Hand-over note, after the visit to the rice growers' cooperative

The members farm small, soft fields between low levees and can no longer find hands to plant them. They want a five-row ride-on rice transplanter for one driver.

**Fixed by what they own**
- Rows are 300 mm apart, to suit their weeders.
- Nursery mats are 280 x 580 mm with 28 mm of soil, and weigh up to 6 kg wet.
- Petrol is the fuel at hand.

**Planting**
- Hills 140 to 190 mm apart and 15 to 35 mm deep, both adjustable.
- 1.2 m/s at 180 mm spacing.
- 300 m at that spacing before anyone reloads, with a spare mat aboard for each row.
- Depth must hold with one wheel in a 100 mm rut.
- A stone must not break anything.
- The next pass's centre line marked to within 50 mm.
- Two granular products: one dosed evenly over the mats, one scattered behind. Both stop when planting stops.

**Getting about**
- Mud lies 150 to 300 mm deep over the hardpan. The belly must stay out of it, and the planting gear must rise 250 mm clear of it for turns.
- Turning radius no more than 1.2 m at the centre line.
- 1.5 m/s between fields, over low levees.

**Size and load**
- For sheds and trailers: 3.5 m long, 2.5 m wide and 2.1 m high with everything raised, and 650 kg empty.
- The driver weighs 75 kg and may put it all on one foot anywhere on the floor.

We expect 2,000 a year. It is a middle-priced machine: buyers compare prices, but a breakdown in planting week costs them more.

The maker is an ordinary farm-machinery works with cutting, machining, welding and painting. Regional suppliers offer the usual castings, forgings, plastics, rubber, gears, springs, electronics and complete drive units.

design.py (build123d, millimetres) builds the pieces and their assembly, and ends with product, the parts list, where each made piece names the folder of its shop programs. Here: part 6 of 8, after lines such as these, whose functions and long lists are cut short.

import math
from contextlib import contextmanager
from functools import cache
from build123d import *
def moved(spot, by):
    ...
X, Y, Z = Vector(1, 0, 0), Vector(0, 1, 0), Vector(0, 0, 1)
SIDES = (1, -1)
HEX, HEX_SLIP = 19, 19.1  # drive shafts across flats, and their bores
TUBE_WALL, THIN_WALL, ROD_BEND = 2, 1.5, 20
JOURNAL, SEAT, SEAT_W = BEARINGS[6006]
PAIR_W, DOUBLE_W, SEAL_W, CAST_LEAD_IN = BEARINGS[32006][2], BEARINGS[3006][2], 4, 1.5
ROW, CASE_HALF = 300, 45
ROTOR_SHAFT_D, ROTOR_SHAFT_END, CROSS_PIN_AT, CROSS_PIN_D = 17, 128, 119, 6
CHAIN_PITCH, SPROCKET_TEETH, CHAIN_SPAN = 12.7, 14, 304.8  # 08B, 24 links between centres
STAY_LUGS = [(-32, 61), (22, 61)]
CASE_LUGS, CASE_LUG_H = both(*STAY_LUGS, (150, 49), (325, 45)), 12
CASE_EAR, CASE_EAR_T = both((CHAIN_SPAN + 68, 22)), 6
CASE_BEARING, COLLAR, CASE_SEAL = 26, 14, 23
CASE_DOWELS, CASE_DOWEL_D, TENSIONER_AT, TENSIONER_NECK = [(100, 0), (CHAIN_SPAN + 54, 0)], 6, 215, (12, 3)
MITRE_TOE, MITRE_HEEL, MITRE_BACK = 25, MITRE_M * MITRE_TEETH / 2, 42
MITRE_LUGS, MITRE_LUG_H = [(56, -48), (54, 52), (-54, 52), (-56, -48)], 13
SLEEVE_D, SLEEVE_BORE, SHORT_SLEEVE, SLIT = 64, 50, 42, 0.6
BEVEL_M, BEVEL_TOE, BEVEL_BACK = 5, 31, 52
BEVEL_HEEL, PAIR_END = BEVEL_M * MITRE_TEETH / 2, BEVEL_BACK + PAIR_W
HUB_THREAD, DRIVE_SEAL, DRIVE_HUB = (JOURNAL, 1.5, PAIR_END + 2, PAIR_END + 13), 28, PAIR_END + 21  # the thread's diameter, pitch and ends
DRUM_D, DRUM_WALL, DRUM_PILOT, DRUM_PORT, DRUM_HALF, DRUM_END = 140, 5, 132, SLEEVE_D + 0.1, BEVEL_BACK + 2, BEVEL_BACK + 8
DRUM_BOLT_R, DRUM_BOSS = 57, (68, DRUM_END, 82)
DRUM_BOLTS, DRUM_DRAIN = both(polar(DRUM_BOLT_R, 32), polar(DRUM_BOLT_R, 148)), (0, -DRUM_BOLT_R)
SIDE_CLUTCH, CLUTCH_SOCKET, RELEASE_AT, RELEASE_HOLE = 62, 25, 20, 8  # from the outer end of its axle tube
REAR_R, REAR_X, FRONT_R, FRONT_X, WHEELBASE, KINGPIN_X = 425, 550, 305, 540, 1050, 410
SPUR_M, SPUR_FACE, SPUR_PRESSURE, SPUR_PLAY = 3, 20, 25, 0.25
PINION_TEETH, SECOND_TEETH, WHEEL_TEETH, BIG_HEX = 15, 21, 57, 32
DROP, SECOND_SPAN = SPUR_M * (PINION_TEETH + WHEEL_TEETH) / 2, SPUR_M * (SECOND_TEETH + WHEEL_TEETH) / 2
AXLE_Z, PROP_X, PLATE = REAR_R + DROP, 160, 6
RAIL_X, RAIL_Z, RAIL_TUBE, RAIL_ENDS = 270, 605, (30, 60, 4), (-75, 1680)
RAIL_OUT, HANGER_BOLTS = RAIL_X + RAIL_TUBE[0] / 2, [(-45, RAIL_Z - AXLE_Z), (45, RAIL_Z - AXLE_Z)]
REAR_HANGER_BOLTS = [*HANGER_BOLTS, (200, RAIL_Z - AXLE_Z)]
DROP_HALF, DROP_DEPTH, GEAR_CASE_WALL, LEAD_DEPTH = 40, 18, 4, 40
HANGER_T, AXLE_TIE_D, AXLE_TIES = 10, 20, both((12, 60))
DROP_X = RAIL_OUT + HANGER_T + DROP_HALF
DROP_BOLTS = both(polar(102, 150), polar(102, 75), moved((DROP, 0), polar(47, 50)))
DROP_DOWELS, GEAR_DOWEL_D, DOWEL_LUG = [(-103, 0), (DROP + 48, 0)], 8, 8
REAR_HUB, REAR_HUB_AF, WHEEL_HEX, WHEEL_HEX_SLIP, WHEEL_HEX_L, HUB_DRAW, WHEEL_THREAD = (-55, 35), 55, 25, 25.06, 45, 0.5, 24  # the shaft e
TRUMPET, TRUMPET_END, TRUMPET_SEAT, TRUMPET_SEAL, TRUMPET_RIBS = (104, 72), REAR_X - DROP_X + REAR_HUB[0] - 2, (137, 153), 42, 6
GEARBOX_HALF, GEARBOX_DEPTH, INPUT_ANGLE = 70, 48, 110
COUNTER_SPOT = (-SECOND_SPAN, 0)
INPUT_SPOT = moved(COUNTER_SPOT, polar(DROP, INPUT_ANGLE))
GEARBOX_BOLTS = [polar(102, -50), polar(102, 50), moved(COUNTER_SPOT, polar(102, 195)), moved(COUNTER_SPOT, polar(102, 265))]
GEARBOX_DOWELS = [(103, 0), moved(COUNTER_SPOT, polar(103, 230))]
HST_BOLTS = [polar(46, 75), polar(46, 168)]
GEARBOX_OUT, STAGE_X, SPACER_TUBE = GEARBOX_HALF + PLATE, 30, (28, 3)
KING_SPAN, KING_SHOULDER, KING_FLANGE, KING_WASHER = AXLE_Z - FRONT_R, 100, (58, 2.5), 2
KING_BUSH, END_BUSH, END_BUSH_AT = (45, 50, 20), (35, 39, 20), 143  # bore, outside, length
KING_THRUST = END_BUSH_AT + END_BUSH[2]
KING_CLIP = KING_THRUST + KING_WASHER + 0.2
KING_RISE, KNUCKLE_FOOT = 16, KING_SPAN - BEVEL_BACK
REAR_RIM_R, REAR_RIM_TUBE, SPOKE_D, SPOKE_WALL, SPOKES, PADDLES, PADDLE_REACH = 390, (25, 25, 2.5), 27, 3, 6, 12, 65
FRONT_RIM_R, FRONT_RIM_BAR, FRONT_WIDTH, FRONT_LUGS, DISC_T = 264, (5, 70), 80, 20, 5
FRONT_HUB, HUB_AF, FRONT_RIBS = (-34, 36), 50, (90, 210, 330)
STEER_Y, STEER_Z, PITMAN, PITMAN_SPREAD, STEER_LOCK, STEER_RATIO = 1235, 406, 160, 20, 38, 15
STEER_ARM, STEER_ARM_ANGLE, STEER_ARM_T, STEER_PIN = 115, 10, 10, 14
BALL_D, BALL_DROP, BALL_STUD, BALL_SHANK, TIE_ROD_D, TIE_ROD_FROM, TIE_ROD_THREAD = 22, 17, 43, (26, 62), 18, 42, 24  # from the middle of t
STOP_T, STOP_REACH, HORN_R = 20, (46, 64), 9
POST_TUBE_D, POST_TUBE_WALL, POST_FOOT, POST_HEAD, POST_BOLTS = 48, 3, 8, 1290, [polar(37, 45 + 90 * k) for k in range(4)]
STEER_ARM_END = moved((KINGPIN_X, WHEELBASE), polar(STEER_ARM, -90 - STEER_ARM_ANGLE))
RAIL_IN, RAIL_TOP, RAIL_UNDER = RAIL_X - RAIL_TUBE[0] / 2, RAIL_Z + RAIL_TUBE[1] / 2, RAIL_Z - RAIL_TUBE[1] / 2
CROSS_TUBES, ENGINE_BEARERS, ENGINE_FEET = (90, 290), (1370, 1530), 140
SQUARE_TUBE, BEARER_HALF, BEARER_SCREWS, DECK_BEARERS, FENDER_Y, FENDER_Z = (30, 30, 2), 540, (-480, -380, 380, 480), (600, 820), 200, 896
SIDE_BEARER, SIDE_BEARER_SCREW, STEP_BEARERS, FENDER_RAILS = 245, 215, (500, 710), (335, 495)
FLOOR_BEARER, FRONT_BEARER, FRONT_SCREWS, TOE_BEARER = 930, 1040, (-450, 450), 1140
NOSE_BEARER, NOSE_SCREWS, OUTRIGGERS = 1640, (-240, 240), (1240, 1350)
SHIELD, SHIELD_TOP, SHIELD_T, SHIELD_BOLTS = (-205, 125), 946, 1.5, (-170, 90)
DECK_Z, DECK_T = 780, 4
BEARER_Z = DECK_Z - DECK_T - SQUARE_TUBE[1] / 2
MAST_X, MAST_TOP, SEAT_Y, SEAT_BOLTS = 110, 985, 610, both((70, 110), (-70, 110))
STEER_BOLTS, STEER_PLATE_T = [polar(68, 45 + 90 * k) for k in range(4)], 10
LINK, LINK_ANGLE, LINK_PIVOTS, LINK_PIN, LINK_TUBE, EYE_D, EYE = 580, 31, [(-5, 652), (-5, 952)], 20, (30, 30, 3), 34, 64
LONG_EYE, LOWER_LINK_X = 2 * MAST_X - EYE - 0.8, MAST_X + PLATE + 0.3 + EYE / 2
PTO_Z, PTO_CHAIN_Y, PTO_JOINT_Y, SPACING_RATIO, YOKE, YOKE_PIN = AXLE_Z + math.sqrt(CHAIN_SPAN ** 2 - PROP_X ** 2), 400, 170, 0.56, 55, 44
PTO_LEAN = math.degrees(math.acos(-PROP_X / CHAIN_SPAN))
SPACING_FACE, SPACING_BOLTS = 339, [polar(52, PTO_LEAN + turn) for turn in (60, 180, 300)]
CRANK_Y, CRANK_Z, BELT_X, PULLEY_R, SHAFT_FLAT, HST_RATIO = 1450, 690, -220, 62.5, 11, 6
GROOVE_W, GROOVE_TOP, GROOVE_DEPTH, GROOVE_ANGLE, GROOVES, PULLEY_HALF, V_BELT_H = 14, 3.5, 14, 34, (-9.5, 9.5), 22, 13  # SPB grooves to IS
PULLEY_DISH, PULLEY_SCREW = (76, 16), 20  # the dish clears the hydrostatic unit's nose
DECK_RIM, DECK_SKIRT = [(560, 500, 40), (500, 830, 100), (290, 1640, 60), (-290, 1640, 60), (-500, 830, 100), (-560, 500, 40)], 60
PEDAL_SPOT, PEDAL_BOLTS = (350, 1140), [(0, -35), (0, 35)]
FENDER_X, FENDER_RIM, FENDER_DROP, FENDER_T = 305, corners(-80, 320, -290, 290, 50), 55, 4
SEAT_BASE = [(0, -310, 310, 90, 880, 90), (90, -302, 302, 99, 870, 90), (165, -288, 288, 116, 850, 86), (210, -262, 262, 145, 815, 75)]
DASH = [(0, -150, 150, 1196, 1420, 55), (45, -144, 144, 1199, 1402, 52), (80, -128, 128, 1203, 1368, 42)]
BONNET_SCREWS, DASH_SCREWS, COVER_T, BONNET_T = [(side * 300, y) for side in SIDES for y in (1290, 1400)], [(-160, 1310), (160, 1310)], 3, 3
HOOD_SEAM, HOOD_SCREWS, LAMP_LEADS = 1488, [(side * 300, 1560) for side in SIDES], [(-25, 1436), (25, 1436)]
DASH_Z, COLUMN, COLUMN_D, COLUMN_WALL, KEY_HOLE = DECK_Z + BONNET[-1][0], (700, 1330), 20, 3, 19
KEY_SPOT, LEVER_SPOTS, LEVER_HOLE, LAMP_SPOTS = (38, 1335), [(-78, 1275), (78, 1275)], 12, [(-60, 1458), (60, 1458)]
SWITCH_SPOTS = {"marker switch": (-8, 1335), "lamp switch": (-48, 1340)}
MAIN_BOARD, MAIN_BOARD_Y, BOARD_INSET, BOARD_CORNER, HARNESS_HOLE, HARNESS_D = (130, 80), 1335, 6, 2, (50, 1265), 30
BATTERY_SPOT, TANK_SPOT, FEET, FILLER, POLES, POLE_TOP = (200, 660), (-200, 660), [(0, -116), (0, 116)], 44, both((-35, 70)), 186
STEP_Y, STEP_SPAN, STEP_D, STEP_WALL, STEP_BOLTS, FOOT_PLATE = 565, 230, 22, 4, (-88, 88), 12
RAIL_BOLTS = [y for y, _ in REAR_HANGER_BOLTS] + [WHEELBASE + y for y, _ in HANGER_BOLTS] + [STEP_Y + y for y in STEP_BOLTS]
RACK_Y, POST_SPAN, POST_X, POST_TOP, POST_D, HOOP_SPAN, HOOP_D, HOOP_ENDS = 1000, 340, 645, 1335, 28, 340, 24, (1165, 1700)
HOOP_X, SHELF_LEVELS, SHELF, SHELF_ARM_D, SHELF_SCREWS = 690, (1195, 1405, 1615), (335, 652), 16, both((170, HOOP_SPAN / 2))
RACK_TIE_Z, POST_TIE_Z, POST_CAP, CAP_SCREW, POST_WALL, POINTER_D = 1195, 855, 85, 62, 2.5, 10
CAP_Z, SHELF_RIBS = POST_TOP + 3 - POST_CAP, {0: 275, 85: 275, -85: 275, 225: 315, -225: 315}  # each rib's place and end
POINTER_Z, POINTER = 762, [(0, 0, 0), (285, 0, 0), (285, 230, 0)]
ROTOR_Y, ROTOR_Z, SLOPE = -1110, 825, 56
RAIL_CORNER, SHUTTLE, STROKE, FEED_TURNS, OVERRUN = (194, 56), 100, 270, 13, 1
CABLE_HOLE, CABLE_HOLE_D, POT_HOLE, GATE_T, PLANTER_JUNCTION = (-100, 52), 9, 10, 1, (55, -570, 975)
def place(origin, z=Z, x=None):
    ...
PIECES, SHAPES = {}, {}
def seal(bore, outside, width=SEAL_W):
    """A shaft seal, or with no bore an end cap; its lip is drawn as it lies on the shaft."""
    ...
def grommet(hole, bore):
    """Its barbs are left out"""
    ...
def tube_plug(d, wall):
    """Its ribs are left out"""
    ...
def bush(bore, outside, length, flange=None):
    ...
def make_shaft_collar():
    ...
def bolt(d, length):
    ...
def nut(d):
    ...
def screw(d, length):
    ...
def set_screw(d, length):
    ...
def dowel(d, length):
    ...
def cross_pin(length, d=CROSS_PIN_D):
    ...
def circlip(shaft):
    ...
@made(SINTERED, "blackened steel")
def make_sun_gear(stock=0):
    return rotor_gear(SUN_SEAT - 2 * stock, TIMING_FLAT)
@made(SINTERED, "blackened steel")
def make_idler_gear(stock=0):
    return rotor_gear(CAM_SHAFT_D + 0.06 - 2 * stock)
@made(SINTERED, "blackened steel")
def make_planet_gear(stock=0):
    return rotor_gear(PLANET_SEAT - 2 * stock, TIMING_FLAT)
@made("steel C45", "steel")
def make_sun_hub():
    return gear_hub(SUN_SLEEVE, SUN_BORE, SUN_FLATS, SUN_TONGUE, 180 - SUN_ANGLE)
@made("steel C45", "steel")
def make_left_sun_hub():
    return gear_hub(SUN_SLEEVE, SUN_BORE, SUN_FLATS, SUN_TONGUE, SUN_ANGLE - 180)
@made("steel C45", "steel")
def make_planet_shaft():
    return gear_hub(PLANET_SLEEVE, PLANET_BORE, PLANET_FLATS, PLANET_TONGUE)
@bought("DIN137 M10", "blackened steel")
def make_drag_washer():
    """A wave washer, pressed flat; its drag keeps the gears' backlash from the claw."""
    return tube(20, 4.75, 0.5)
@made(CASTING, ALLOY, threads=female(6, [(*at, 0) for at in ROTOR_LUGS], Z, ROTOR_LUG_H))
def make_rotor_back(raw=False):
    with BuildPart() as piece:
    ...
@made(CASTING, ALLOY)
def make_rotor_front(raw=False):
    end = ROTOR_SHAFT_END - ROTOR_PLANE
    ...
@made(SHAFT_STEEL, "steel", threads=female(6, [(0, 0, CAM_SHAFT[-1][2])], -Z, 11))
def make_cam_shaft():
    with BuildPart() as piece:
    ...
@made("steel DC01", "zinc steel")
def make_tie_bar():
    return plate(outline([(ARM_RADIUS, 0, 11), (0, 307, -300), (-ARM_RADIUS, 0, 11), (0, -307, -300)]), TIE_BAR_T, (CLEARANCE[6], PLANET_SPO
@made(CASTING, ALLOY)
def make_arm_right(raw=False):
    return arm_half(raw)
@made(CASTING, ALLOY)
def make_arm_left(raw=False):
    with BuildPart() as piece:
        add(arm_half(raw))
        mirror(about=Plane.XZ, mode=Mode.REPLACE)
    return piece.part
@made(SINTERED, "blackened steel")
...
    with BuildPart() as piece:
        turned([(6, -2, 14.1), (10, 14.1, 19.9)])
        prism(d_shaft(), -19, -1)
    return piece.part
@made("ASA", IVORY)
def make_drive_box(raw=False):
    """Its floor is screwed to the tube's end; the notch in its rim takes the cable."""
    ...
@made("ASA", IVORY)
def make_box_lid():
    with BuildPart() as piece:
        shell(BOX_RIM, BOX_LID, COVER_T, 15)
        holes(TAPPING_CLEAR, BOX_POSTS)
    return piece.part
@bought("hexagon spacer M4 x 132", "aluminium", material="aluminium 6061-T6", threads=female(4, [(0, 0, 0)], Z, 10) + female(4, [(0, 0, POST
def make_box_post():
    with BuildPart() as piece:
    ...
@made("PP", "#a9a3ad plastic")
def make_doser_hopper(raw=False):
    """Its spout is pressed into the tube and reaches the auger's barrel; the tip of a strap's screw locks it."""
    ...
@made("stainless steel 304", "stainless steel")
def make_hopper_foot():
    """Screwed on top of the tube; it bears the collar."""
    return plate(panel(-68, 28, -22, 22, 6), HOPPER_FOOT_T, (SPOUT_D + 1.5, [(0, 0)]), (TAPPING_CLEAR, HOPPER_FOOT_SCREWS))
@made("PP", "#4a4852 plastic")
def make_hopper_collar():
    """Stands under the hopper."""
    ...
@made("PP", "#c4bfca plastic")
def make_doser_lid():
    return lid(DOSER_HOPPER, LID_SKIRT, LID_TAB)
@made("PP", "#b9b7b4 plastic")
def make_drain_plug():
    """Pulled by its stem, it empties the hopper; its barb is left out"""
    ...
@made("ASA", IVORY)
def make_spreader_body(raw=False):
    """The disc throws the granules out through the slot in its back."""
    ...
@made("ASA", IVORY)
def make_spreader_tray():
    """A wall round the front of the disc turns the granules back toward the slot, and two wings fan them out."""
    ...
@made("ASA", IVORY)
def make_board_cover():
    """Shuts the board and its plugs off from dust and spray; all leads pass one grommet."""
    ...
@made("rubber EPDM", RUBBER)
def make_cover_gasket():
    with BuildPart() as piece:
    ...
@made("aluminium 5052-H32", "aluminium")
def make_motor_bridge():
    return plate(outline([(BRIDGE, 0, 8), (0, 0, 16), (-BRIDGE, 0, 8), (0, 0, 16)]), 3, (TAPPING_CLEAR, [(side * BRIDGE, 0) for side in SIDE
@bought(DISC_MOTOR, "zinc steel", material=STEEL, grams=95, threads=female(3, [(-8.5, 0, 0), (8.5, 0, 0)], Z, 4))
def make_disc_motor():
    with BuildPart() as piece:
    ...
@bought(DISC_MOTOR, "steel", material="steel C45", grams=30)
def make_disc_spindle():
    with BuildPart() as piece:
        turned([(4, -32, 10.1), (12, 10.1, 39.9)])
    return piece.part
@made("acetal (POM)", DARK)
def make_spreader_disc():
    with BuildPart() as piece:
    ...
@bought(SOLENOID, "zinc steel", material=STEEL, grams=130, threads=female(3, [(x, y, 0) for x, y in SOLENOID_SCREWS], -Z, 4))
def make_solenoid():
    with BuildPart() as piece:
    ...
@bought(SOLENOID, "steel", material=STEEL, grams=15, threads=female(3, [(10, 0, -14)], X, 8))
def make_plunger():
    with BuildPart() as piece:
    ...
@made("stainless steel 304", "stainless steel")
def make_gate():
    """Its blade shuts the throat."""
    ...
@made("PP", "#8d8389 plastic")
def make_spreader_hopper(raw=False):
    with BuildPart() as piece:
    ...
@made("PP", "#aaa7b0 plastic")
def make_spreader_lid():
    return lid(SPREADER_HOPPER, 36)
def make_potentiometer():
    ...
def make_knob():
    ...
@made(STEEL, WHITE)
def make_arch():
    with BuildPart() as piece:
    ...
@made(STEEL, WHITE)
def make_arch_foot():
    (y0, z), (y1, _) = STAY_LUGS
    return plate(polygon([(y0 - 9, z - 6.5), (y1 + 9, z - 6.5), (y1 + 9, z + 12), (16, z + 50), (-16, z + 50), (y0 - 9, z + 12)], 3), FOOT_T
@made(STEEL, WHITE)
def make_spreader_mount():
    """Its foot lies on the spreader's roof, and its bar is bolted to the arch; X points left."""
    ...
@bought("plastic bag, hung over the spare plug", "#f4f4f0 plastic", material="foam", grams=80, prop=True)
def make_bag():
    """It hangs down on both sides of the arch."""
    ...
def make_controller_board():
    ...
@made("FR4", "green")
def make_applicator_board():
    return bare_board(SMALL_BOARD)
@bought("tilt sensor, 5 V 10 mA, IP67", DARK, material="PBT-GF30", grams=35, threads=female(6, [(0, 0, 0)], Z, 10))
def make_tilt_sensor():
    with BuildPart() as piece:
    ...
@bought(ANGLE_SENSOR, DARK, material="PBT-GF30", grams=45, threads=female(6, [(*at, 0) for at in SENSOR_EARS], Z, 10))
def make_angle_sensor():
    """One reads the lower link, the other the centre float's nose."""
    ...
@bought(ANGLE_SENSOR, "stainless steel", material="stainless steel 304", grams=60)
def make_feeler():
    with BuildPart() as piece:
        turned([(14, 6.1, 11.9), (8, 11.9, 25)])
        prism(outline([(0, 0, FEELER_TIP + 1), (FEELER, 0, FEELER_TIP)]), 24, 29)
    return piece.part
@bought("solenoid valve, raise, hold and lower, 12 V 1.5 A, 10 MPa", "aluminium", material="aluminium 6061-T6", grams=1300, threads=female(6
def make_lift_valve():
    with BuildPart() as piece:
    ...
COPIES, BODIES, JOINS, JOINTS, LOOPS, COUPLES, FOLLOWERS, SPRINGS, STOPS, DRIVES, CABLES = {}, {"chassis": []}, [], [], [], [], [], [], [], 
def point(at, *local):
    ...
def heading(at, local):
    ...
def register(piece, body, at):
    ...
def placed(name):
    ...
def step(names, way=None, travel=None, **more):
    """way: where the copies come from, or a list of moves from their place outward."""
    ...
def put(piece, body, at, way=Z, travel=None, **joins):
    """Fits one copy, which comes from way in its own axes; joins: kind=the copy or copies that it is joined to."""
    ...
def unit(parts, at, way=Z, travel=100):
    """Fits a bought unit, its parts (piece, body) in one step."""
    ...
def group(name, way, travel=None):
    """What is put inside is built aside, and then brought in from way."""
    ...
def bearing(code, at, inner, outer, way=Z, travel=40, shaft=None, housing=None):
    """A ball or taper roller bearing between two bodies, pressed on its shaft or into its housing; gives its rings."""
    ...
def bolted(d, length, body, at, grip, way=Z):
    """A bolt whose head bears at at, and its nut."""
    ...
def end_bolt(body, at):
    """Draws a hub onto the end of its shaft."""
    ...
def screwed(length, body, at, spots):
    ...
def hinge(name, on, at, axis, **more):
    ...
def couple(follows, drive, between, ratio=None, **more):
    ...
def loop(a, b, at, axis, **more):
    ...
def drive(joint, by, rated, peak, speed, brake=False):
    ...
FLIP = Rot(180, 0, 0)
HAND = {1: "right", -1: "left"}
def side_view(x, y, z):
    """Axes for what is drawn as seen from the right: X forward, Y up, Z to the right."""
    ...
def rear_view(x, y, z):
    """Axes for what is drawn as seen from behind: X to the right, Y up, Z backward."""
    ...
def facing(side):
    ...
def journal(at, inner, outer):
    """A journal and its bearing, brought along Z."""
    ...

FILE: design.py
def fit_chain_case(at, frame, head, tail, turns, way, travel=None, stay=False, planting=False):
    """A chain case on the body frame; head and tail: the bodies of its two sprockets, turns: their angles. The spreader's stay takes two of its screws."""
    ends = [(at * Rot(0, 0, turns[0]), head), (at * Pos(CHAIN_SPAN, 0) * Rot(0, 0, turns[1]), tail)]
    with group(f"case from {head} to {tail}", way, travel):
        first = put(make_chain_case, frame, at * FLIP)
        for spot in CASE_DOWELS:
            put(dowel(CASE_DOWEL_D, 2 * CASE_EAR_T), frame, at * Pos(*spot, -CASE_EAR_T), press=first)
        for end, body in ends:
            with group(f"first bearing from {head} to {tail}, {body}", heading(at, Z), 60):
                journal(end * FLIP * Pos(0, 0, CASE_BEARING), body, frame)
        sprockets = [put(piece, body, end) for piece, (end, body) in zip((make_sprocket, make_safety_clutch if planting else make_sprocket), ends)]
        step([chain := register(make_chain, frame, at)], in_place="opened")
        for side in SIDES:
            put(make_tensioner, frame, at * Pos(TENSIONER_AT, 0) * facing(side), Z * side)
        for end, body in ends:
            journal(end * Pos(0, 0, CASE_BEARING), body, frame)
        second = put(make_chain_case, frame, at)
        for side, half in zip(SIDES, (second, first)):
            if planting:
                put(seal(ROTOR_SHAFT_D, CASE_SEAL, 3), frame, at * facing(side) * Pos(0, 0, CASE_HALF - 3.5), press=half)
            for spot in CASE_LUGS[::2]:
                if not (stay and side > 0 and spot in STAY_LUGS):
                    put(bolt(6, 20), frame, at * facing(side) * Pos(*spot, CASE_LUG_H))
    return sprockets, chain


def mate(angle, teeth, other, toward):
    """The angle of a spur gear of other teeth that lies toward, and meshes with, a gear at angle."""
    return toward + 180 + 180 / other - (angle - toward) * teeth / other


def mouth(case, way):
    """Axes that look out of one mouth of a mitre case, X in the plane of its shafts."""
    return case * place((0, 0, 0), way, Y if way.X else X)


def fit_mitre(at, housing, fixed, turning, piece=make_mitre_gear, way=-Z):
    """The bearing in a sleeve's seat, and the gear or journal in it; both come from way. at: the sleeve's mouth."""
    code = {make_drive_mitre: 32006, make_wheel_mitre: 3006}.get(piece, 6006)
    seat_at = at * Pos(0, 0, MITRE_BACK if code == 6006 else BEVEL_BACK)
    ring, _ = bearing(code, seat_at, turning, fixed, way, 50, housing=housing)
    gear = put(piece, turning, seat_at if piece is make_journal else at, way, press=ring)
    if piece is make_drive_mitre:
        put(make_bearing_nut, turning, at * Pos(0, 0, PAIR_END), travel=round(SHAPES[housing.rpartition("-")[0]]().bounding_box().size.Z))
    return gear


def fit_mitre_sleeve(at, fixed, turning, piece=make_mitre_gear):
    with group(f"sleeve with {piece.piece.lower()}", heading(at, Z), 90):
        housing = put(make_short_sleeve, fixed, at * Pos(0, 0, MITRE_BACK))
        gear = fit_mitre(at, housing, fixed, turning, piece)
    return housing, gear


def drum_end(case, way):
    """Axes that look out of one end of a drum, Y toward its sleeve."""
    return case * place((0, 0, 0), way, -Z * way.X)


def weld_drum(case, way, tube_):
    """A flange on the end of a tube, a drum on the flange, and the propeller shaft's sleeve in its port; gives drum and sleeve."""
    flange = put(make_drum_flange, "chassis", drum_end(case, way), -Z, weld=tube_)
    drum = put(make_gear_drum, "chassis", drum_end(case, way), -Z, 20, weld=flange)
    return drum, put(make_drive_sleeve, "chassis", mouth(case, Y) * Pos(0, 0, BEVEL_BACK), weld=drum)


def fit_port_gear(case, way, housing, fixed, turning, piece):
    """Bearing and gear come through the end that looks that way, and a draw bolt pulls each into the sleeve."""
    clear = DRIVE_HUB - BEVEL_BACK if piece is make_drive_mitre else BEVEL_BACK + DOUBLE_W - BEVEL_TOE
    return fit_mitre(mouth(case, Y), housing, fixed, turning, piece, [heading(case, -Y) * (clear + 1), heading(case, way) * 2 * DRUM_END])


def fit_drum_cover(case, way, fixed, turning):
    """With its bearing and gear; gives cover and gear."""
    with group(f"cover of {turning}", heading(case, way), 60):
        cover = put(make_drum_cover, fixed, drum_end(case, way))
        gear = fit_mitre(mouth(case, way), cover, fixed, turning, make_wheel_mitre)
    return cover, gear


def plug_drum(case, drum, body):
    put(make_cup_plug, body, mouth(case, -Y), press=drum)


def close_drum(case, way, body, *covers):
    """Through bolts from the end that looks that way, and for each (cover, bore) its seal and drain screw."""
    for spot in DRUM_BOLTS:
        bolted(8, 130, body, drum_end(case, way) * Pos(*spot, DRUM_END), 2 * DRUM_END)
    for cover, bore in covers:
        put(seal(bore, SLEEVE_BORE), body, placed(cover) * Pos(0, 0, DRUM_BOSS[2] - SEAL_W - 1), travel=100 if bore else 20, press=cover)
        put(bolt(8, 8), body, placed(cover) * Pos(*DRUM_DRAIN, DRUM_END))


def seal_drive_sleeve(housing):
    put(seal(DRIVE_SEAL, SLEEVE_BORE), "chassis", placed(housing) * Pos(0, 0, DRIVE_HUB - BEVEL_BACK - SEAL_W - 1), press=housing)


def fit_clipped_shaft(piece, steps, body, at, way):
    """A hexagon shaft, and the circlips on its ends."""
    shaft = put(piece, body, at, way)
    for end in [at * FLIP] + [at * Pos(0, 0, steps[2][2])] * (len(steps) > 3):
        put(circlip(HEX), body, end * Pos(0, 0, 0.05), travel=8, snap=shaft)


def fit_king_bushes(barrel, body, at):
    put(bush(*KING_BUSH, KING_FLANGE), body, at * Pos(0, 0, KING_SHOULDER), -Z, press=barrel)
    put(make_dust_seal, body, at * Pos(0, 0, KING_SHOULDER - KING_FLANGE[1]), -Z)
    put(bush(*END_BUSH), body, at * Pos(0, 0, END_BUSH_AT), travel=50, press=barrel)


def fit_king_clip(body, at, travel=40):
    """Both go in through the seat of the barrel's bearing."""
    put(make_thrust_washer, body, at * Pos(0, 0, KING_THRUST + 0.1), travel=travel)
    put(circlip(END_BUSH[0]), body, at * Pos(0, 0, KING_CLIP + 0.05), travel=travel)


def close_mitre(case, body, held):
    """Both halves of the case, clamped on what its mouths hold."""
    halves = [case, case * Rot(0, 180, 0)]
    for half in halves:
        put(make_mitre_case, body, half, clamp=held)
    for half in halves:
        for spot in MITRE_LUGS[:2]:
            put(bolt(8, 25), body, half * Pos(*spot, MITRE_LUG_H))


def mitred(follows, leader, gears):
    ways = [heading(placed(gear), Z).dot(next(j["axis"] for j in JOINTS if j["name"] == name)) for gear, name in zip(gears, (follows, leader))]
    couple(follows, leader, gears, -round(ways[0] * ways[1]))


def fit_knuckle(side, upper, head):
    """The knuckle with the lower drum, and the shaft down the kingpin; head: the upper drum. Gives the steering arm and the upper gear."""
    hand = HAND[side]
    knuckle, shaft, wheel = f"{hand} knuckle", f"{hand} kingpin shaft", f"{hand} front wheel"
    down, lower = place(upper.position, -Z, X), place(upper.position - Z * KING_SPAN, -Y * side, X * side)
    with group(knuckle, -Z, 120):
        barrel = put(make_knuckle, knuckle, down)
        level = Pos(side * KINGPIN_X, WHEELBASE, STEER_Z + STEER_ARM_T * (side < 0))
        arm = put(make_steering_arm, knuckle, level * Rot(0, 0, -90 - side * STEER_ARM_ANGLE) * facing(side), Z * side, 50, weld=barrel)
        drum = put(make_gear_drum, knuckle, drum_end(lower, X), -Y, 30, weld=barrel)
        fit_king_bushes(barrel, knuckle, down * Pos(0, 0, -KING_RISE))
    fit_king_clip("chassis", down * Pos(0, 0, -KING_RISE), DRUM_D + 20)
    low = fit_port_gear(lower, X, barrel, knuckle, shaft, make_wheel_mitre)
    lid, top = fit_drum_cover(upper, X, "chassis", shaft)
    fit_clipped_shaft(make_kingpin_shaft, KINGPIN_SHAFT, shaft, down * Pos(0, 0, -BEVEL_BACK - DOUBLE_W), -Z)
    close_drum(upper, X, "chassis", (lid, 0))
    plug_drum(upper, head, "chassis")
    inner, gear = fit_drum_cover(lower, -X, knuckle, wheel)
    with group(f"{hand} stub axle", X * side, 140):
        axle = put(make_stub_axle, wheel, mouth(lower, X))
        _, ring = bearing(3006, mouth(lower, X) * Pos(0, 0, BEVEL_BACK), wheel, knuckle, travel=130, shaft=axle)
        outer = put(make_drum_cover, knuckle, drum_end(lower, X), travel=130, press=ring)
    close_drum(lower, X, knuckle, (inner, 0), (outer, JOURNAL))
    plug_drum(lower, drum, knuckle)
    hinge(knuckle, "chassis", point(down, 0, 0, KING_SHOULDER - KING_RISE), Z)
    hinge(shaft, "chassis", point(down, 0, 0, -BEVEL_BACK - DOUBLE_W / 2), Z)
    hinge(wheel, knuckle, lower.position, -X)
    FOLLOWERS.append({"joint": wheel, "between": [gear, low], "pushed": True})
    return arm, top


def fit_gearbox():
    """Two spur stages from the hydrostatic unit to the differential; gives the input pinion's axes."""
    box = side_view(0, WHEELBASE, AXLE_Z)
    counter = box * Pos(*COUNTER_SPOT)
    first = box * Pos(*INPUT_SPOT) * Rot(0, 0, mate(0, WHEEL_TEETH, PINION_TEETH, INPUT_ANGLE))
    seat_at = Pos(0, 0, GEARBOX_HALF - 3 - SEAT_W)
    with group("gearbox", X, 100):
        left = put(make_gearbox_left, "chassis", box * FLIP)
        for spot in GEARBOX_DOWELS:
            put(dowel(GEAR_DOWEL_D, 2 * DOWEL_LUG), "chassis", box * Pos(*spot, -DOWEL_LUG), press=left)
        for at, body in ((first, "gearbox input"), (counter, "countershaft")):
            with group(f"left bearing of {body}", X, 90):
                journal(at * FLIP * seat_at, body, "chassis")
        pinion = put(make_pinion, "gearbox input", first * Pos(0, 0, -STAGE_X), travel=60)
        gear = put(make_counter_gear, "countershaft", counter * Pos(0, 0, -STAGE_X), travel=60)
        for at, body, count in ((first, "gearbox input", 3), (counter, "countershaft", 2)):
            for k in range(count):
                put(make_gear_spacer, body, at * Pos(0, 0, SPUR_FACE * (k + 0.5) - STAGE_X))
        with group("differential", X, 130):
            cage = put(make_differential, "differential", box)
            final = put(make_final_gear, "differential", box * Pos(0, 0, STAGE_X), travel=60, press=cage)
            for side in SIDES:
                bearing(6006, box * facing(side) * seat_at, "differential", "chassis", shaft=cage)
        second = put(make_second_pinion, "countershaft", counter * Pos(0, 0, STAGE_X), travel=60)
        for at, body in ((first, "gearbox input"), (counter, "countershaft")):
            journal(at * seat_at, body, "chassis")
        put(make_gearbox_right, "chassis", box)
    for name, at in (("gearbox input", first), ("countershaft", counter), ("differential", box)):
        hinge(name, "chassis", at.position, X)
    couple("gearbox input", "countershaft", [pinion, gear], -WHEEL_TEETH / PINION_TEETH)
    couple("differential", "countershaft", [final, second], -SECOND_TEETH / WHEEL_TEETH)
    return first


def fit_front_axle():
    """Each side is one weldment, from the gearbox's flange to the kingpin. Gives the hydrostatic unit's pulley."""
    box, legs = side_view(0, WHEELBASE, AXLE_Z), {}
    take_off = place((PROP_X, WHEELBASE - SECOND_SPAN, AXLE_Z), -Z, X)
    with group("front axle", -Z, 500):
        first = fit_gearbox()
        for side in SIDES:
            upper = place((side * KINGPIN_X, WHEELBASE, AXLE_Z), -Y * side, Z)
            with group(f"{HAND[side]} front axle tube", X * side, 60):
                flange = put(make_gearbox_flange, "chassis", box * Pos(0, 0, side * (GEARBOX_HALF + PLATE / 2) - PLATE / 2))
                if side > 0:
                    with group("take-off drum", X, 40):
                        stub = put(make_drum_stub, "chassis", mouth(take_off, -X), weld=flange)
                        drum, nose = weld_drum(take_off, -X, stub)
                        plug_drum(take_off, drum, "chassis")
                tube_ = put(make_front_axle_tube, "chassis", mouth(upper, Y) * Pos(0, 0, BEVEL_BACK), -Z, 50, weld=flange)
                put(make_front_hanger, "chassis", box * Pos(0, 0, side * (RAIL_OUT + PLATE / 2) - PLATE / 2), Z * side, 110, weld=tube_)
                head = put(make_gear_drum, "chassis", drum_end(upper, X), -Y, 30, weld=tube_)
                with group(f"{HAND[side]} kingpin", -Z, 30):
                    floor = put(make_drum_flange, "chassis", drum_end(upper, -X), weld=head)
                    pin = put(make_kingpin, "chassis", drum_end(upper, -X), weld=floor)
                    stop = put(make_steering_stop, "chassis", side_view(side * KINGPIN_X - STOP_T / 2, WHEELBASE, STEER_Z), X, weld=[pin, floor])
            legs[side] = upper, tube_, head, stop
        for spot in GEARBOX_BOLTS:
            bolted(8, 170, "chassis", box * Pos(*spot, -GEARBOX_OUT) * FLIP, 2 * GEARBOX_OUT)
        output = fit_port_gear(take_off, X, nose, "chassis", "propeller shaft", make_drive_mitre)
        seal_drive_sleeve(nose)
        with group("take-off sleeve", [X * 30, Z * -200]):
            end = put(make_drum_flange, "chassis", drum_end(take_off, X))
            housing = put(make_drive_sleeve, "chassis", mouth(take_off, X) * Pos(0, 0, BEVEL_BACK), weld=end)
            gear = fit_mitre(mouth(take_off, X), housing, "chassis", "countershaft", make_drive_mitre)
            seal_drive_sleeve(housing)
        close_drum(take_off, X, "chassis")
        fit_clipped_shaft(make_countershaft, COUNTERSHAFT, "countershaft", box * Pos(*COUNTER_SPOT, 3 - GEARBOX_HALF), -Z)
        put(seal(0, JOURNAL + 10), "chassis", box * Pos(*COUNTER_SPOT, -GEARBOX_OUT), -Z, press=flange)
        hinge("propeller shaft", "chassis", take_off.position - Y * (BEVEL_BACK + PAIR_W / 2), Y)
        mitred("countershaft", "propeller shaft", [gear, output])
        hst = fit_hydrostatic_unit(first)
        for side, (upper, tube_, head, stop) in legs.items():
            with group(f"{HAND[side]} half shaft", X * side, 480):
                shaft = put(make_half_shaft, "differential", mouth(upper, Y) * Pos(0, 0, BEVEL_TOE))
                put(make_shaft_collar, "differential", mouth(upper, Y) * Pos(0, 0, BEVEL_BACK + DOUBLE_W + 0.1), -Z, 60, clamp=shaft)
            gear = fit_port_gear(upper, X, tube_, "chassis", "differential", make_wheel_mitre)
            arm, top = fit_knuckle(side, upper, head)
            STOPS.append({"joint": "steering", "at": -side * STEER_LOCK, "between": [arm, stop]})
            mitred(f"{HAND[side]} kingpin shaft", "differential", [top, gear])
    return hst

def fit_drop_case(side):
    """Gives the axes of its wheel."""
    wheel, middle = f"{HAND[side]} rear wheel", side_view(side * DROP_X, 0, REAR_R)
    case, top = middle * Rot(0, 0, 90) * facing(side), middle * Pos(0, DROP)
    shaft_at, seat_at = middle * Rot(0, 0, mate(0, PINION_TEETH, WHEEL_TEETH, -90)) * facing(side), Pos(0, 0, DROP_HALF - 3 - SEAT_W)
    with group(f"{HAND[side]} drop case", X * side, 80):
        inner = put(make_drop_case, "chassis", case * FLIP)
        for spot in DROP_DOWELS:
            put(dowel(GEAR_DOWEL_D, 2 * DOWEL_LUG), "chassis", case * Pos(*spot, -DOWEL_LUG), press=inner)
        ring, _ = bearing(6006, top * facing(-side) * seat_at, "rear cross shaft", "chassis", -Z)
        with group(f"{wheel} shaft", X * side, 60):
            shaft = put(make_wheel_shaft, wheel, shaft_at)
            gear = put(make_final_gear, wheel, shaft_at, -Z, 60, press=shaft)
            bearing(6006, shaft_at * FLIP * seat_at, wheel, "chassis", shaft=shaft)
            bearing(6206, shaft_at * Pos(0, 0, TRUMPET_SEAT[0]), wheel, "chassis", travel=130, shaft=shaft)
        pinion = put(make_drop_pinion, "rear cross shaft", top, Z * side, 80, press=ring)
        bearing(6006, top * facing(side) * seat_at, "rear cross shaft", "chassis", shaft=pinion)
        cover = put(make_drop_cover, "chassis", case, travel=280)
        put(seal(JOURNAL, TRUMPET_SEAL), "chassis", case * Pos(0, 0, TRUMPET_END - SEAL_W - 0.4), travel=110, press=cover)
        put(seal(0, JOURNAL + 10), "chassis", case * Pos(DROP, 0, DROP_HALF - 2.5), travel=15, press=cover)
    for spot in DROP_BOLTS:
        bolted(8, 100, "chassis", case * Pos(*spot, DROP_HALF), 2 * DROP_HALF + HANGER_T)
    hinge(wheel, "chassis", middle.position, -X)
    couple(wheel, "rear cross shaft", [gear, pinion], PINION_TEETH / WHEEL_TEETH)
    return shaft_at * Pos(0, 0, REAR_X - DROP_X)


def fit_rear_axle():
    """Gives the axes of the two rear wheels."""
    case, tubes = Pos(PROP_X, 0, AXLE_Z), {}
    with group("rear axle", -Y, 320):
        for side, piece in ((1, make_right_axle_tube), (-1, make_left_axle_tube)):
            with group(f"{HAND[side]} rear axle tube", X * side, 60):
                hanger = put(make_rear_hanger, "chassis", side_view(side * (RAIL_OUT + HANGER_T / 2) - HANGER_T / 2, 0, REAR_R) * Rot(0, 0, 90))
                tubes[side] = put(piece, "chassis", mouth(case, X * side) * Pos(0, 0, BEVEL_BACK), -Z, 50, weld=hanger)
                if side > 0:
                    drum, nose = weld_drum(case, X, tubes[side])
                    pinion = fit_port_gear(case, -X, nose, "chassis", "propeller shaft", make_drive_mitre)
                    seal_drive_sleeve(nose)
                else:
                    put(make_drum_flange, "chassis", drum_end(case, -X), -Z, weld=tubes[side])
                    gear = fit_mitre(mouth(case, -X), tubes[side], "chassis", "rear cross shaft", make_drive_mitre)
        close_drum(case, -X, "chassis")
        plug_drum(case, drum, "chassis")
        for z, y in AXLE_TIES:
            put(make_axle_tie, "chassis", side_view(-RAIL_OUT, y, REAR_R + z), -Y, 150)
            for side in SIDES:
                put(bolt(12, 30), "chassis", place((side * (RAIL_OUT + HANGER_T), y, REAR_R + z), X * side, Y))
        put(make_rear_cross_shaft, "rear cross shaft", side_view(SIDE_CLUTCH - RAIL_OUT - CLUTCH_SOCKET + 0.2, 0, AXLE_Z), travel=560)
        hinge("rear cross shaft", "chassis", point(case, -BEVEL_BACK - PAIR_W / 2, 0, 0), X)
        # Beyond 20 degrees of the pitman arm, its cable opens the inner wheel's clutch. The joints hold both engaged
        for side in SIDES:
            clutch, _ = unit([(make_side_clutch, "chassis"), (make_side_clutch_rotor, "rear cross shaft")], place((side * RAIL_OUT, 0, AXLE_Z), X * side, Y), Z, 80)
            JOINS.append([clutch, tubes[side], "press"])
        wheels = {side: fit_drop_case(side) for side in SIDES}
    mitred("rear cross shaft", "propeller shaft", [gear, pinion])
    for side in SIDES:
        for y, z in REAR_HANGER_BOLTS:
            bolted(10, 55, "chassis", place((side * (RAIL_OUT + HANGER_T), y, AXLE_Z + z), X * side), HANGER_T + RAIL_TUBE[0])
    return wheels


def fit_wheels(rear):
    """Gives each rear wheel's joint with its tyre; the front wheels follow their gears."""
    tyres = []
    for side in SIDES:
        wheel, at = f"{HAND[side]} rear wheel", rear[side]
        with group(wheel, X * side, 200):
            hub, rim = put(make_rear_hub, wheel, at), put(make_rear_rim, wheel, at)
            for k in range(SPOKES):
                put(make_spoke, wheel, at * Rot(0, 0, 360 * k / SPOKES) * place((0, REAR_HUB_AF / 2, 0), Y, Z), X, 70, weld=[hub, rim])
            tyres.append([wheel, put(make_rear_tyre, wheel, at, overmould=rim)])
        end_bolt(wheel, at * Pos(0, 0, REAR_HUB[1]))
        wheel, at = f"{HAND[side]} front wheel", place((side * FRONT_X, WHEELBASE, FRONT_R), X * side, Z)
        with group(wheel, X * side, 150):
            hub = put(make_front_hub, wheel, at)
            web = put(make_wheel_disc, wheel, at * Pos(0, 0, -DISC_T / 2), travel=50, weld=hub)
            rim = put(make_front_rim, wheel, at, weld=web)
            for angle in FRONT_RIBS:
                put(make_wheel_rib, wheel, at * Rot(0, 0, angle) * place((0, -PLATE / 2, -DISC_T / 2), Y, X), Y, 50, weld=[hub, web, rim])
            put(make_front_tyre, wheel, at, overmould=rim)
        end_bolt(wheel, at * Pos(0, 0, FRONT_HUB[1]))
    return tyres


def fit_chassis():
    """Welded in a jig."""
    outriggers = {side: {} for side in SIDES}
    rails = [put(make_rail, "chassis", place((side * RAIL_X, RAIL_ENDS[0], RAIL_Z), Y, X), X) for side in SIDES]
    for side, rail in zip(SIDES, rails):
        for y in RAIL_BOLTS:
            put(make_rail_strut, "chassis", side_view(side * RAIL_X - RAIL_TUBE[0] / 2, y, RAIL_Z), weld=rail)
        for y, piece, across in [*zip(OUTRIGGERS, (make_long_outrigger, make_outrigger), (Y, Y)), *((y, make_step_bearer, Z) for y in STEP_BEARERS)]:
            riser = put(make_riser, "chassis", Pos(side * RAIL_X, y, RAIL_TOP), weld=rail)
            outriggers[side][y] = put(piece, "chassis", place((side * RAIL_IN, y, BEARER_Z), X * side, across), [Z * 40], weld=riser)
    ties = [put(make_cross_tube, "chassis", place((-RAIL_IN, y, RAIL_Z), X, Y), Y, weld=rails) for y in CROSS_TUBES]
    for y in ENGINE_BEARERS:
        bearer = put(make_engine_bearer, "chassis", place((-RAIL_X, y, RAIL_UNDER - RAIL_TUBE[0] / 2), X, Z), -X, weld=rails)
        for side in SIDES:
            put(make_rail_strut, "chassis", Pos(side * ENGINE_FEET, y, RAIL_UNDER - RAIL_TUBE[0]), weld=bearer)
    put(make_steering_plate, "chassis", Pos(0, STEER_Y, RAIL_UNDER - STEER_PLATE_T), -Z, weld=rails)

    def on_risers(piece, x, y, across):
        risers = [put(make_riser, "chassis", Pos(side * RAIL_X, y, RAIL_TOP), weld=rail) for side, rail in zip(SIDES, rails)]
        return put(piece, "chassis", place((x, y, BEARER_Z), X, across), [Z * 40], weld=risers)

    bearers = [on_risers(make_bearer, -BEARER_HALF, y, Z) for y in DECK_BEARERS]
    bearers += [on_risers(piece, 0, y, Y) for piece, y in ((make_floor_bearer, FLOOR_BEARER), (make_front_bearer, FRONT_BEARER), (make_nose_bearer, NOSE_BEARER))]
    on_risers(make_toe_bearer, -RAIL_OUT, TOE_BEARER, Z)
    for side in SIDES:
        put(make_edge_bearer, "chassis", place((0, 0, BEARER_Z), Z * side, X * side), X, weld=[*bearers, *outriggers[side].values()])
    masts = [put(make_mast_plate, "chassis", side_view(side * (MAST_X + PLATE / 2) - PLATE / 2, 0, 0), Y, weld=[*ties, bearers[0]]) for side in SIDES]
    upper = put(make_bearer, "chassis", place((-BEARER_HALF, FENDER_Y, FENDER_Z), X, Z), weld=masts)
    for side in SIDES:
        put(make_pedal_plate, "chassis", Pos(side * PEDAL_SPOT[0], PEDAL_SPOT[1], DECK_Z - DECK_T - PLATE), weld=[bearers[-2], outriggers[side][OUTRIGGERS[0]]])
        for x, way in ((x, way) for x in FENDER_RAILS for way in SIDES):
            put(make_side_bearer, "chassis", place((side * x, FENDER_Y + way * SQUARE_TUBE[0] / 2, FENDER_Z), Y * way, Z), X, weld=upper)
    put(make_spacing_plate, "chassis", rear_view(0, SPACING_FACE + PLATE, PTO_Z), Y, 300, weld=masts)
    put(make_ear_plate, "chassis", rear_view(0, PTO_CHAIN_Y - CASE_EAR_T, PTO_Z), Y, 300, weld=masts)
    put(make_seat_plate, "chassis", Pos(0, SEAT_Y, MAST_TOP), weld=masts)
    put(make_long_eye, "chassis", side_view(MAST_X - LONG_EYE, *LINK_PIVOTS[0]), -X, 60, weld=masts[0])
    put(make_link_eye, "chassis", side_view(-MAST_X, *LINK_PIVOTS[1]), -X, 60, weld=masts[1])


def fit_pulley(body, at):
    pulley = put(make_pulley, body, at, -Z)
    put(set_screw(8, PULLEY_SCREW), body, at * place((0, SHAFT_FLAT + PULLEY_SCREW, GROOVES[0]), Y), travel=60)
    return pulley


def fit_hydrostatic_unit(first):
    """Its output is the gearbox's input shaft, and its bolts also hold the brake."""
    at = side_view(-GEARBOX_OUT, WHEELBASE + INPUT_SPOT[0], AXLE_Z + INPUT_SPOT[1])
    turn = at.inverse() * first * Pos(0, 0, -GEARBOX_OUT)
    _, rotor, output = unit([(make_hydrostatic_unit, "chassis"), (make_hydrostatic_input, "pump"), (make_hydrostatic_output, "gearbox input", turn)], at, -Z, 200)
    unit([(make_brake, "chassis"), (make_brake_hub, "gearbox input", turn)], at * Pos(0, 0, 2 * GEARBOX_OUT), Z, 50)
    for spot in HST_BOLTS:
        put(bolt(8, 180), "chassis", at * Pos(*spot, 2 * GEARBOX_OUT + 8))
    pulley = fit_pulley("pump", at * Pos(0, 0, BELT_X + GEARBOX_OUT))
    hinge("pump", "chassis", point(at, 0, 0, -90), X)
    # The speed lever sets this ratio from full ahead through stop to astern; it is held at full ahead
    couple("pump", "gearbox input", [rotor, output], HST_RATIO, unit=True)
    return pulley


def fit_take_off():
    """The spacing gearbox, and the chain from the propeller shaft; gives the planting shaft."""
    at = place((0, SPACING_FACE, PTO_Z), Y, -X)
    housing, rotor, output, selector = unit([(make_spacing_gearbox, "chassis"), (make_spacing_input, "spacing input"), (make_spacing_output, "planting"), (make_spacing_selector, "spacing selector")], at, -Z, 480)
    hinge("spacing selector", "chassis", point(at, 0, 70, -55), Z, range=[-45, 15], holds_by=[housing, selector])  # five detents: hills 120 to 210 apart
    for x, y in SPACING_BOLTS:
        put(bolt(8, 20), "chassis", at * Pos(-x, y, PLATE))
    case = rear_view(PROP_X, PTO_CHAIN_Y, AXLE_Z) * Rot(0, 0, PTO_LEAN)
    sprockets, chain = fit_chain_case(case, "chassis", "propeller shaft", "spacing input", (-PTO_LEAN, -PTO_LEAN), [Y * 100, Z * -500])
    for spot in CASE_EAR:
        bolted(8, 30, "chassis", case * Pos(*spot, -CASE_EAR_T) * FLIP, 2 * CASE_EAR_T + PLATE)
    hinge("planting", "chassis", point(at, 0, 0, -90), Y, after={"levelling": 0, "roll slider": 0})  # actuator and springs keep the planter from turning with its shaft
    hinge("spacing input", "chassis", point(at, 0, 0, -20), Y)
    # The controller closes the dog clutch only at "plant" with the planter down, and the one-way clutch overruns astern. The couple holds one ratio, engaged
    couple("spacing input", "planting", [rotor, output], SPACING_RATIO, unit=True)
    couple("propeller shaft", "spacing input", sprockets, belt=chain)
    return output


def fit_engine(driven):
    at = Pos(0, CRANK_Y, CRANK_Z)
    with group("engine", Z, 400):
        parts = unit([(make_engine, "chassis"), (make_crankshaft, "crankshaft")], at)
        pulley = fit_pulley("crankshaft", side_view(BELT_X, CRANK_Y, CRANK_Z))
        put(make_fuel_pump, "chassis", at * rear_view(*PUMP_SPOT))
        for spot in PUMP_BOLTS:
            put(bolt(6, 16), "chassis", at * rear_view(*spot) * Pos(0, 0, PLATE))
    for x, y, z in ENGINE_BOLTS:
        put(bolt(10, 50), "chassis", at * Pos(x, y, z - RAIL_TUBE[0]) * FLIP)
    belts = [register(make_v_belt, "chassis", placed(driven) * Pos(0, 0, z)) for z in GROOVES[::-1]]
    step(belts, in_place="wound")  # rolled over the pulleys' rims, with their shims out
    shield = Pos(0, NOSE_BEARER - SQUARE_TUBE[0] / 2, SHIELD_TOP) * FLIP
    put(make_heat_shield, "chassis", shield, -Z)
    for x in SHIELD_BOLTS:
        bolted(6, 40, "chassis", place((x, NOSE_BEARER + SQUARE_TUBE[0] / 2, BEARER_Z), Y), SQUARE_TUBE[0] + SHIELD_T)
    hinge("crankshaft", "chassis", point(at, -150, 0, 0), X)
    for belt in belts:
        couple("crankshaft", "pump", [pulley, driven], belt=belt)
    drive("planting", parts, 120, 120, 1500)  # the engine gives 300 N m here; the torque limiter slips at 120


def fit_steering_links():
    """The pitman arm comes from below with both tie rods."""
    on_top = lambda ball: Pos(ball + Z * (BALL_DROP + STEER_ARM_T))
    balls = {side: [Vector(side * x, y, STEER_Z - BALL_DROP) for x, y in ((PITMAN_SPREAD, STEER_Y - PITMAN), STEER_ARM_END)] for side in SIDES}
    with group("steering links", [Z * -28, Y * -300]):
        put(make_pitman_arm, "steering", Pos(0, STEER_Y, STEER_Z) * Rot(0, 0, -90))
        for side, ends in balls.items():
            link, knuckle = f"{HAND[side]} tie rod", f"{HAND[side]} knuckle"
            axes = [place(near, Z, far - near) for near, far in (ends, ends[::-1])]
            with group(link, -Z, 40):
                put(make_tie_rod, link, axes[0] * side_view(TIE_ROD_FROM, 0, 0))
                for at, body in zip(axes, ("steering", knuckle)):
                    with group(f"end of {link} at {body}", heading(at, -X), 30):
                        unit([(make_ball_socket, link), (make_ball_stud, body)], at)
                        put(nut(12), link, at * side_view(TIE_ROD_FROM, 0, 0) * FLIP, -Z, 40)
            put(nut(12), "steering", on_top(ends[0]))
            hinge(link, "steering", ends[0], Z)
            loop(link, knuckle, ends[1], Z)
    end_bolt("steering", Pos(0, STEER_Y, STEER_Z) * FLIP)
    for side, (_, ball) in balls.items():
        put(nut(12), f"{HAND[side]} knuckle", on_top(ball))


def fit_steering():
    at = Pos(0, STEER_Y, RAIL_UNDER)
    case, output, rotor = unit([(make_steering_unit, "chassis"), (make_steering_output, "steering"), (make_steering_input, "steering wheel")], at, Z, 400)
    for spot in STEER_BOLTS:
        put(bolt(8, 25), "chassis", at * Pos(*spot, -STEER_PLATE_T) * FLIP)
    fit_steering_links()
    hinge("steering", "chassis", point(at, 0, 0, -100), Z, range=[-STEER_LOCK, STEER_LOCK])
    hinge("steering wheel", "chassis", point(at, 0, 0, 75), Z)
    couple("steering wheel", "steering", [rotor, output], STEER_RATIO, unit=True)
    drive("steering", [case, output], 500, 700, 20)  # the driver's wheel commands this servo, not the controller
    put(make_steering_column, "steering wheel", Pos(0, STEER_Y, COLUMN[0]))
    put(cross_pin(40), "steering wheel", place((0, STEER_Y - 20, COLUMN[0] + 15), Y), -Z, press=rotor)
    with group("steering post", Z, 680):
        foot = put(make_post_foot, "chassis", at * Pos(0, 0, 100))
        post_ = put(make_steering_post, "chassis", at * Pos(0, 0, 100 + POST_FOOT), weld=foot)
        put(make_column_bush, "chassis", Pos(0, STEER_Y, POST_HEAD), press=post_)
    for spot in POST_BOLTS:
        put(bolt(8, 20), "chassis", at * Pos(*spot, 100 + POST_FOOT))


def fit_knob(name, body, at, wall, swing, pieces=(make_potentiometer, make_knob)):
    parts = unit(zip(pieces, (body, name)), at, Z, 40)
    JOINS.append([parts[0], wall, "press"])  # it snaps in, by barbs that are not drawn
    hinge(name, body, at.position, heading(at, Z), range=[-swing, swing], holds_by=parts)


def fit_bodywork():
    deck = Pos(0, 0, DECK_Z)
    with group("deck", Z, 700):
        floor = put(make_deck, "chassis", Pos(0, 0, DECK_Z - DECK_SKIRT))
        for spot in HOOD_SCREWS:
            put(make_rivet_nut, "chassis", deck * Pos(spot), press=floor)
        put(make_battery, "chassis", deck * Pos(BATTERY_SPOT))
        put(make_fuel_tank, "chassis", deck * Pos(TANK_SPOT))
        for spot in DECK_BOLTS:
            put(bolt(6, 16), "chassis", deck * Pos(*spot, -DECK_T) * FLIP)
    screwed(16, "chassis", deck, DECK_SCREWS)
    foot = deck * Pos(*PEDAL_SPOT, -DECK_T)
    pedal = unit([(make_pedal_base, "chassis"), (make_brake_pedal, "brake pedal")], foot)
    for x, y in PEDAL_BOLTS:
        put(bolt(6, 16), "chassis", foot * Pos(x, y, -PLATE) * FLIP, [Z * -80, Y * (PEDAL_BOLTS[0][1] - 5 - y), X * 500])
    hinge("brake pedal", "chassis", point(foot, 0, 0, 28), -X, range=[0, 25], holds_by=pedal)
    seat_at = MAST_TOP + 3 + COVER_T
    put(make_seat_base, "chassis", Pos(0, 0, seat_at - SEAT_BASE[-1][0]))
    for side in SIDES:
        at = Pos(side * FENDER_X, FENDER_Y, FENDER_Z + SQUARE_TUBE[1] / 2 + FENDER_T) * Rot(0, 0, 90 - 90 * side)
        put(make_fender, "chassis", at * Pos(0, 0, -FENDER_DROP))
        screwed(16, "chassis", at, FENDER_SCREWS)
    seat_ = put(make_seat, "chassis", Pos(0, SEAT_Y, seat_at))
    for x, y in SEAT_BOLTS:
        put(bolt(8, 20), "chassis", Pos(x, SEAT_Y + y, MAST_TOP) * FLIP)
    dash, top = Pos(0, 0, DASH_Z), Pos(0, 0, DASH_Z + DASH[-1][0])
    with group("bonnet", Z, 600):
        bonnet = put(make_bonnet, "chassis", deck)
        put(grommet(HARNESS_D, 25), "chassis", dash * Pos(HARNESS_HOLE), press=bonnet)
        for spot, lead in zip(LAMP_SPOTS, LAMP_LEADS):
            put(grommet(CABLE_HOLE_D, 5.2), "chassis", dash * Pos(lead), press=bonnet)
            put(make_headlamp, "chassis", dash * Pos(spot))
            put(bolt(6, 12), "chassis", dash * Pos(*spot, -BONNET_T) * FLIP)
        fit_board(make_controller_board, "chassis", dash * Pos(0, MAIN_BOARD_Y, 12), MAIN_BOARD)
        with group("dash", Z, 100):
            pod = put(make_dash, "chassis", dash)
            key = unit([(make_key_switch, "chassis"), (make_key, "key")], top * Pos(KEY_SPOT))
            JOINS.append([key[0], pod, "press"])  # it snaps in, by barbs that are not drawn
            levers = {"speed lever": (make_lever_base, make_speed_lever, [-25, 35]), "planting lever": (make_planting_switch, make_planting_lever, [-15, 30])}
            for spot, (name, (base, lever, swing)) in zip(LEVER_SPOTS, levers.items()):
                parts = unit([(base, "chassis"), (lever, name)], top * Pos(spot))
                for y in (-25, 25):
                    put(bolt(6, 12), "chassis", top * Pos(*moved(spot, (0, y)), -COVER_T) * FLIP)
                hinge(name, "chassis", point(top, *spot, 28), -X, range=swing, holds_by=parts)
            for name, spot in SWITCH_SPOTS.items():
                fit_knob(name, "chassis", top * Pos(spot), pod, 45, (make_rotary_switch, make_switch_knob))
        screwed(13, "chassis", dash * Pos(0, 0, COVER_T), DASH_SCREWS)
    for spot in BONNET_SCREWS:
        bolted(6, 16, "chassis", deck * Pos(*spot, COVER_T), COVER_T + DECK_T)
    hinge("key", "chassis", point(top, *KEY_SPOT, 0), -Z, range=[-45, 45], holds_by=key)
    put(make_hood, "chassis", deck, Y, 300)
    for spot in HOOD_SCREWS:
        put(wing_screw("Wing screw", 12), "chassis", deck * Pos(*spot, COVER_T), travel=15)
    wheel = put(make_steering_wheel, "steering wheel", Pos(0, STEER_Y, COLUMN[1]))
    put(cross_pin(40), "steering wheel", place((0, STEER_Y - 20, COLUMN[1] - 15), Y), -Z, press=wheel)
    return seat_

def fit_rack(side):
    """The step and the rack of one side; gives the shelves."""
    half_turn, shelves = Rot(0, 0, 90 - 90 * side), []
    at = Pos(0, STEP_Y) * half_turn
    with group(f"{HAND[side]} step", X * side, 400):
        foot = put(make_step_plate, "chassis", at * side_view(RAIL_OUT, 0, RAIL_Z))
        put(make_step, "chassis", at, X, weld=foot)
    for y in STEP_BOLTS:
        bolted(10, 55, "chassis", at * side_view(RAIL_OUT + FOOT_PLATE, y, RAIL_Z), FOOT_PLATE + RAIL_TUBE[0])
    at = Pos(0, RACK_Y) * half_turn
    with group(f"{HAND[side]} rack", [X * side * 3, Z * 60, X * side * 800]):
        foot = put(make_rack_plate, "chassis", at * side_view(RAIL_OUT + PLATE, 0, RAIL_Z))
        posts = [put(make_rack_post, "chassis", at * rear_view(0, y * POST_SPAN / 2, 0), X, weld=foot) for y in SIDES]
        hoop = put(make_rack_hoop, "chassis", at * side_view(HOOP_X, 0, 0))
        for y, post_ in zip(SIDES, posts):
            put(make_rack_tie, "chassis", at * rear_view(POST_X + POST_D / 2, (y * POST_SPAN + PLATE) / 2, RACK_TIE_Z), Z * -y, 40, weld=[post_, hoop])
        put(make_post_tie, "chassis", at * rear_view(POST_X + (POST_D + POINTER_D) / 2, (POST_SPAN + POST_D) / 2, POST_TIE_Z), X, weld=posts)
        put(make_pointer, "chassis", at * rear_view(POST_X + POST_D / 2, -side * POST_SPAN / 2, POINTER_Z), X, weld=posts[side > 0])
        levels = [at * Pos(HOOP_X, 0, z) for z in SHELF_LEVELS]
        for level in levels:
            put(make_shelf_arm, "chassis", level, X, weld=hoop)
        for level in levels:
            shelves.append(put(make_shelf, "chassis", level, [Z * 20, X * side * 400]))
            screwed(13, "chassis", level * Pos(0, 0, COVER_T + SHELF_ARM_D / 2), SHELF_SCREWS)
        for y in SIDES:
            cap = at * Pos(POST_X, y * POST_SPAN / 2, CAP_Z)
            put(make_post_cap, "chassis", cap)
            put(screw(4, 16), "chassis", cap * place((0, -23, CAP_SCREW), -Y))
            put(tube_plug(HOOP_D, TUBE_WALL), "chassis", at * Pos(HOOP_X, y * HOOP_SPAN / 2, HOOP_ENDS[0]) * FLIP, press=hoop)
    for y, z in HANGER_BOLTS:
        bolted(10, 60, "chassis", place((side * (RAIL_OUT + PLATE + FOOT_PLATE), WHEELBASE + y, AXLE_Z + z), X * side), PLATE + FOOT_PLATE + RAIL_TUBE[0], [X * side * 61, Z * 25, X * side * 150])
    return shelves


PLANTER = side_view(0, ROTOR_Y, ROTOR_Z)
SLOPED = Pos(0, ROTOR_Y + RAIL_CORNER[0], ROTOR_Z + RAIL_CORNER[1]) * Rot(SLOPE, 0, 0)
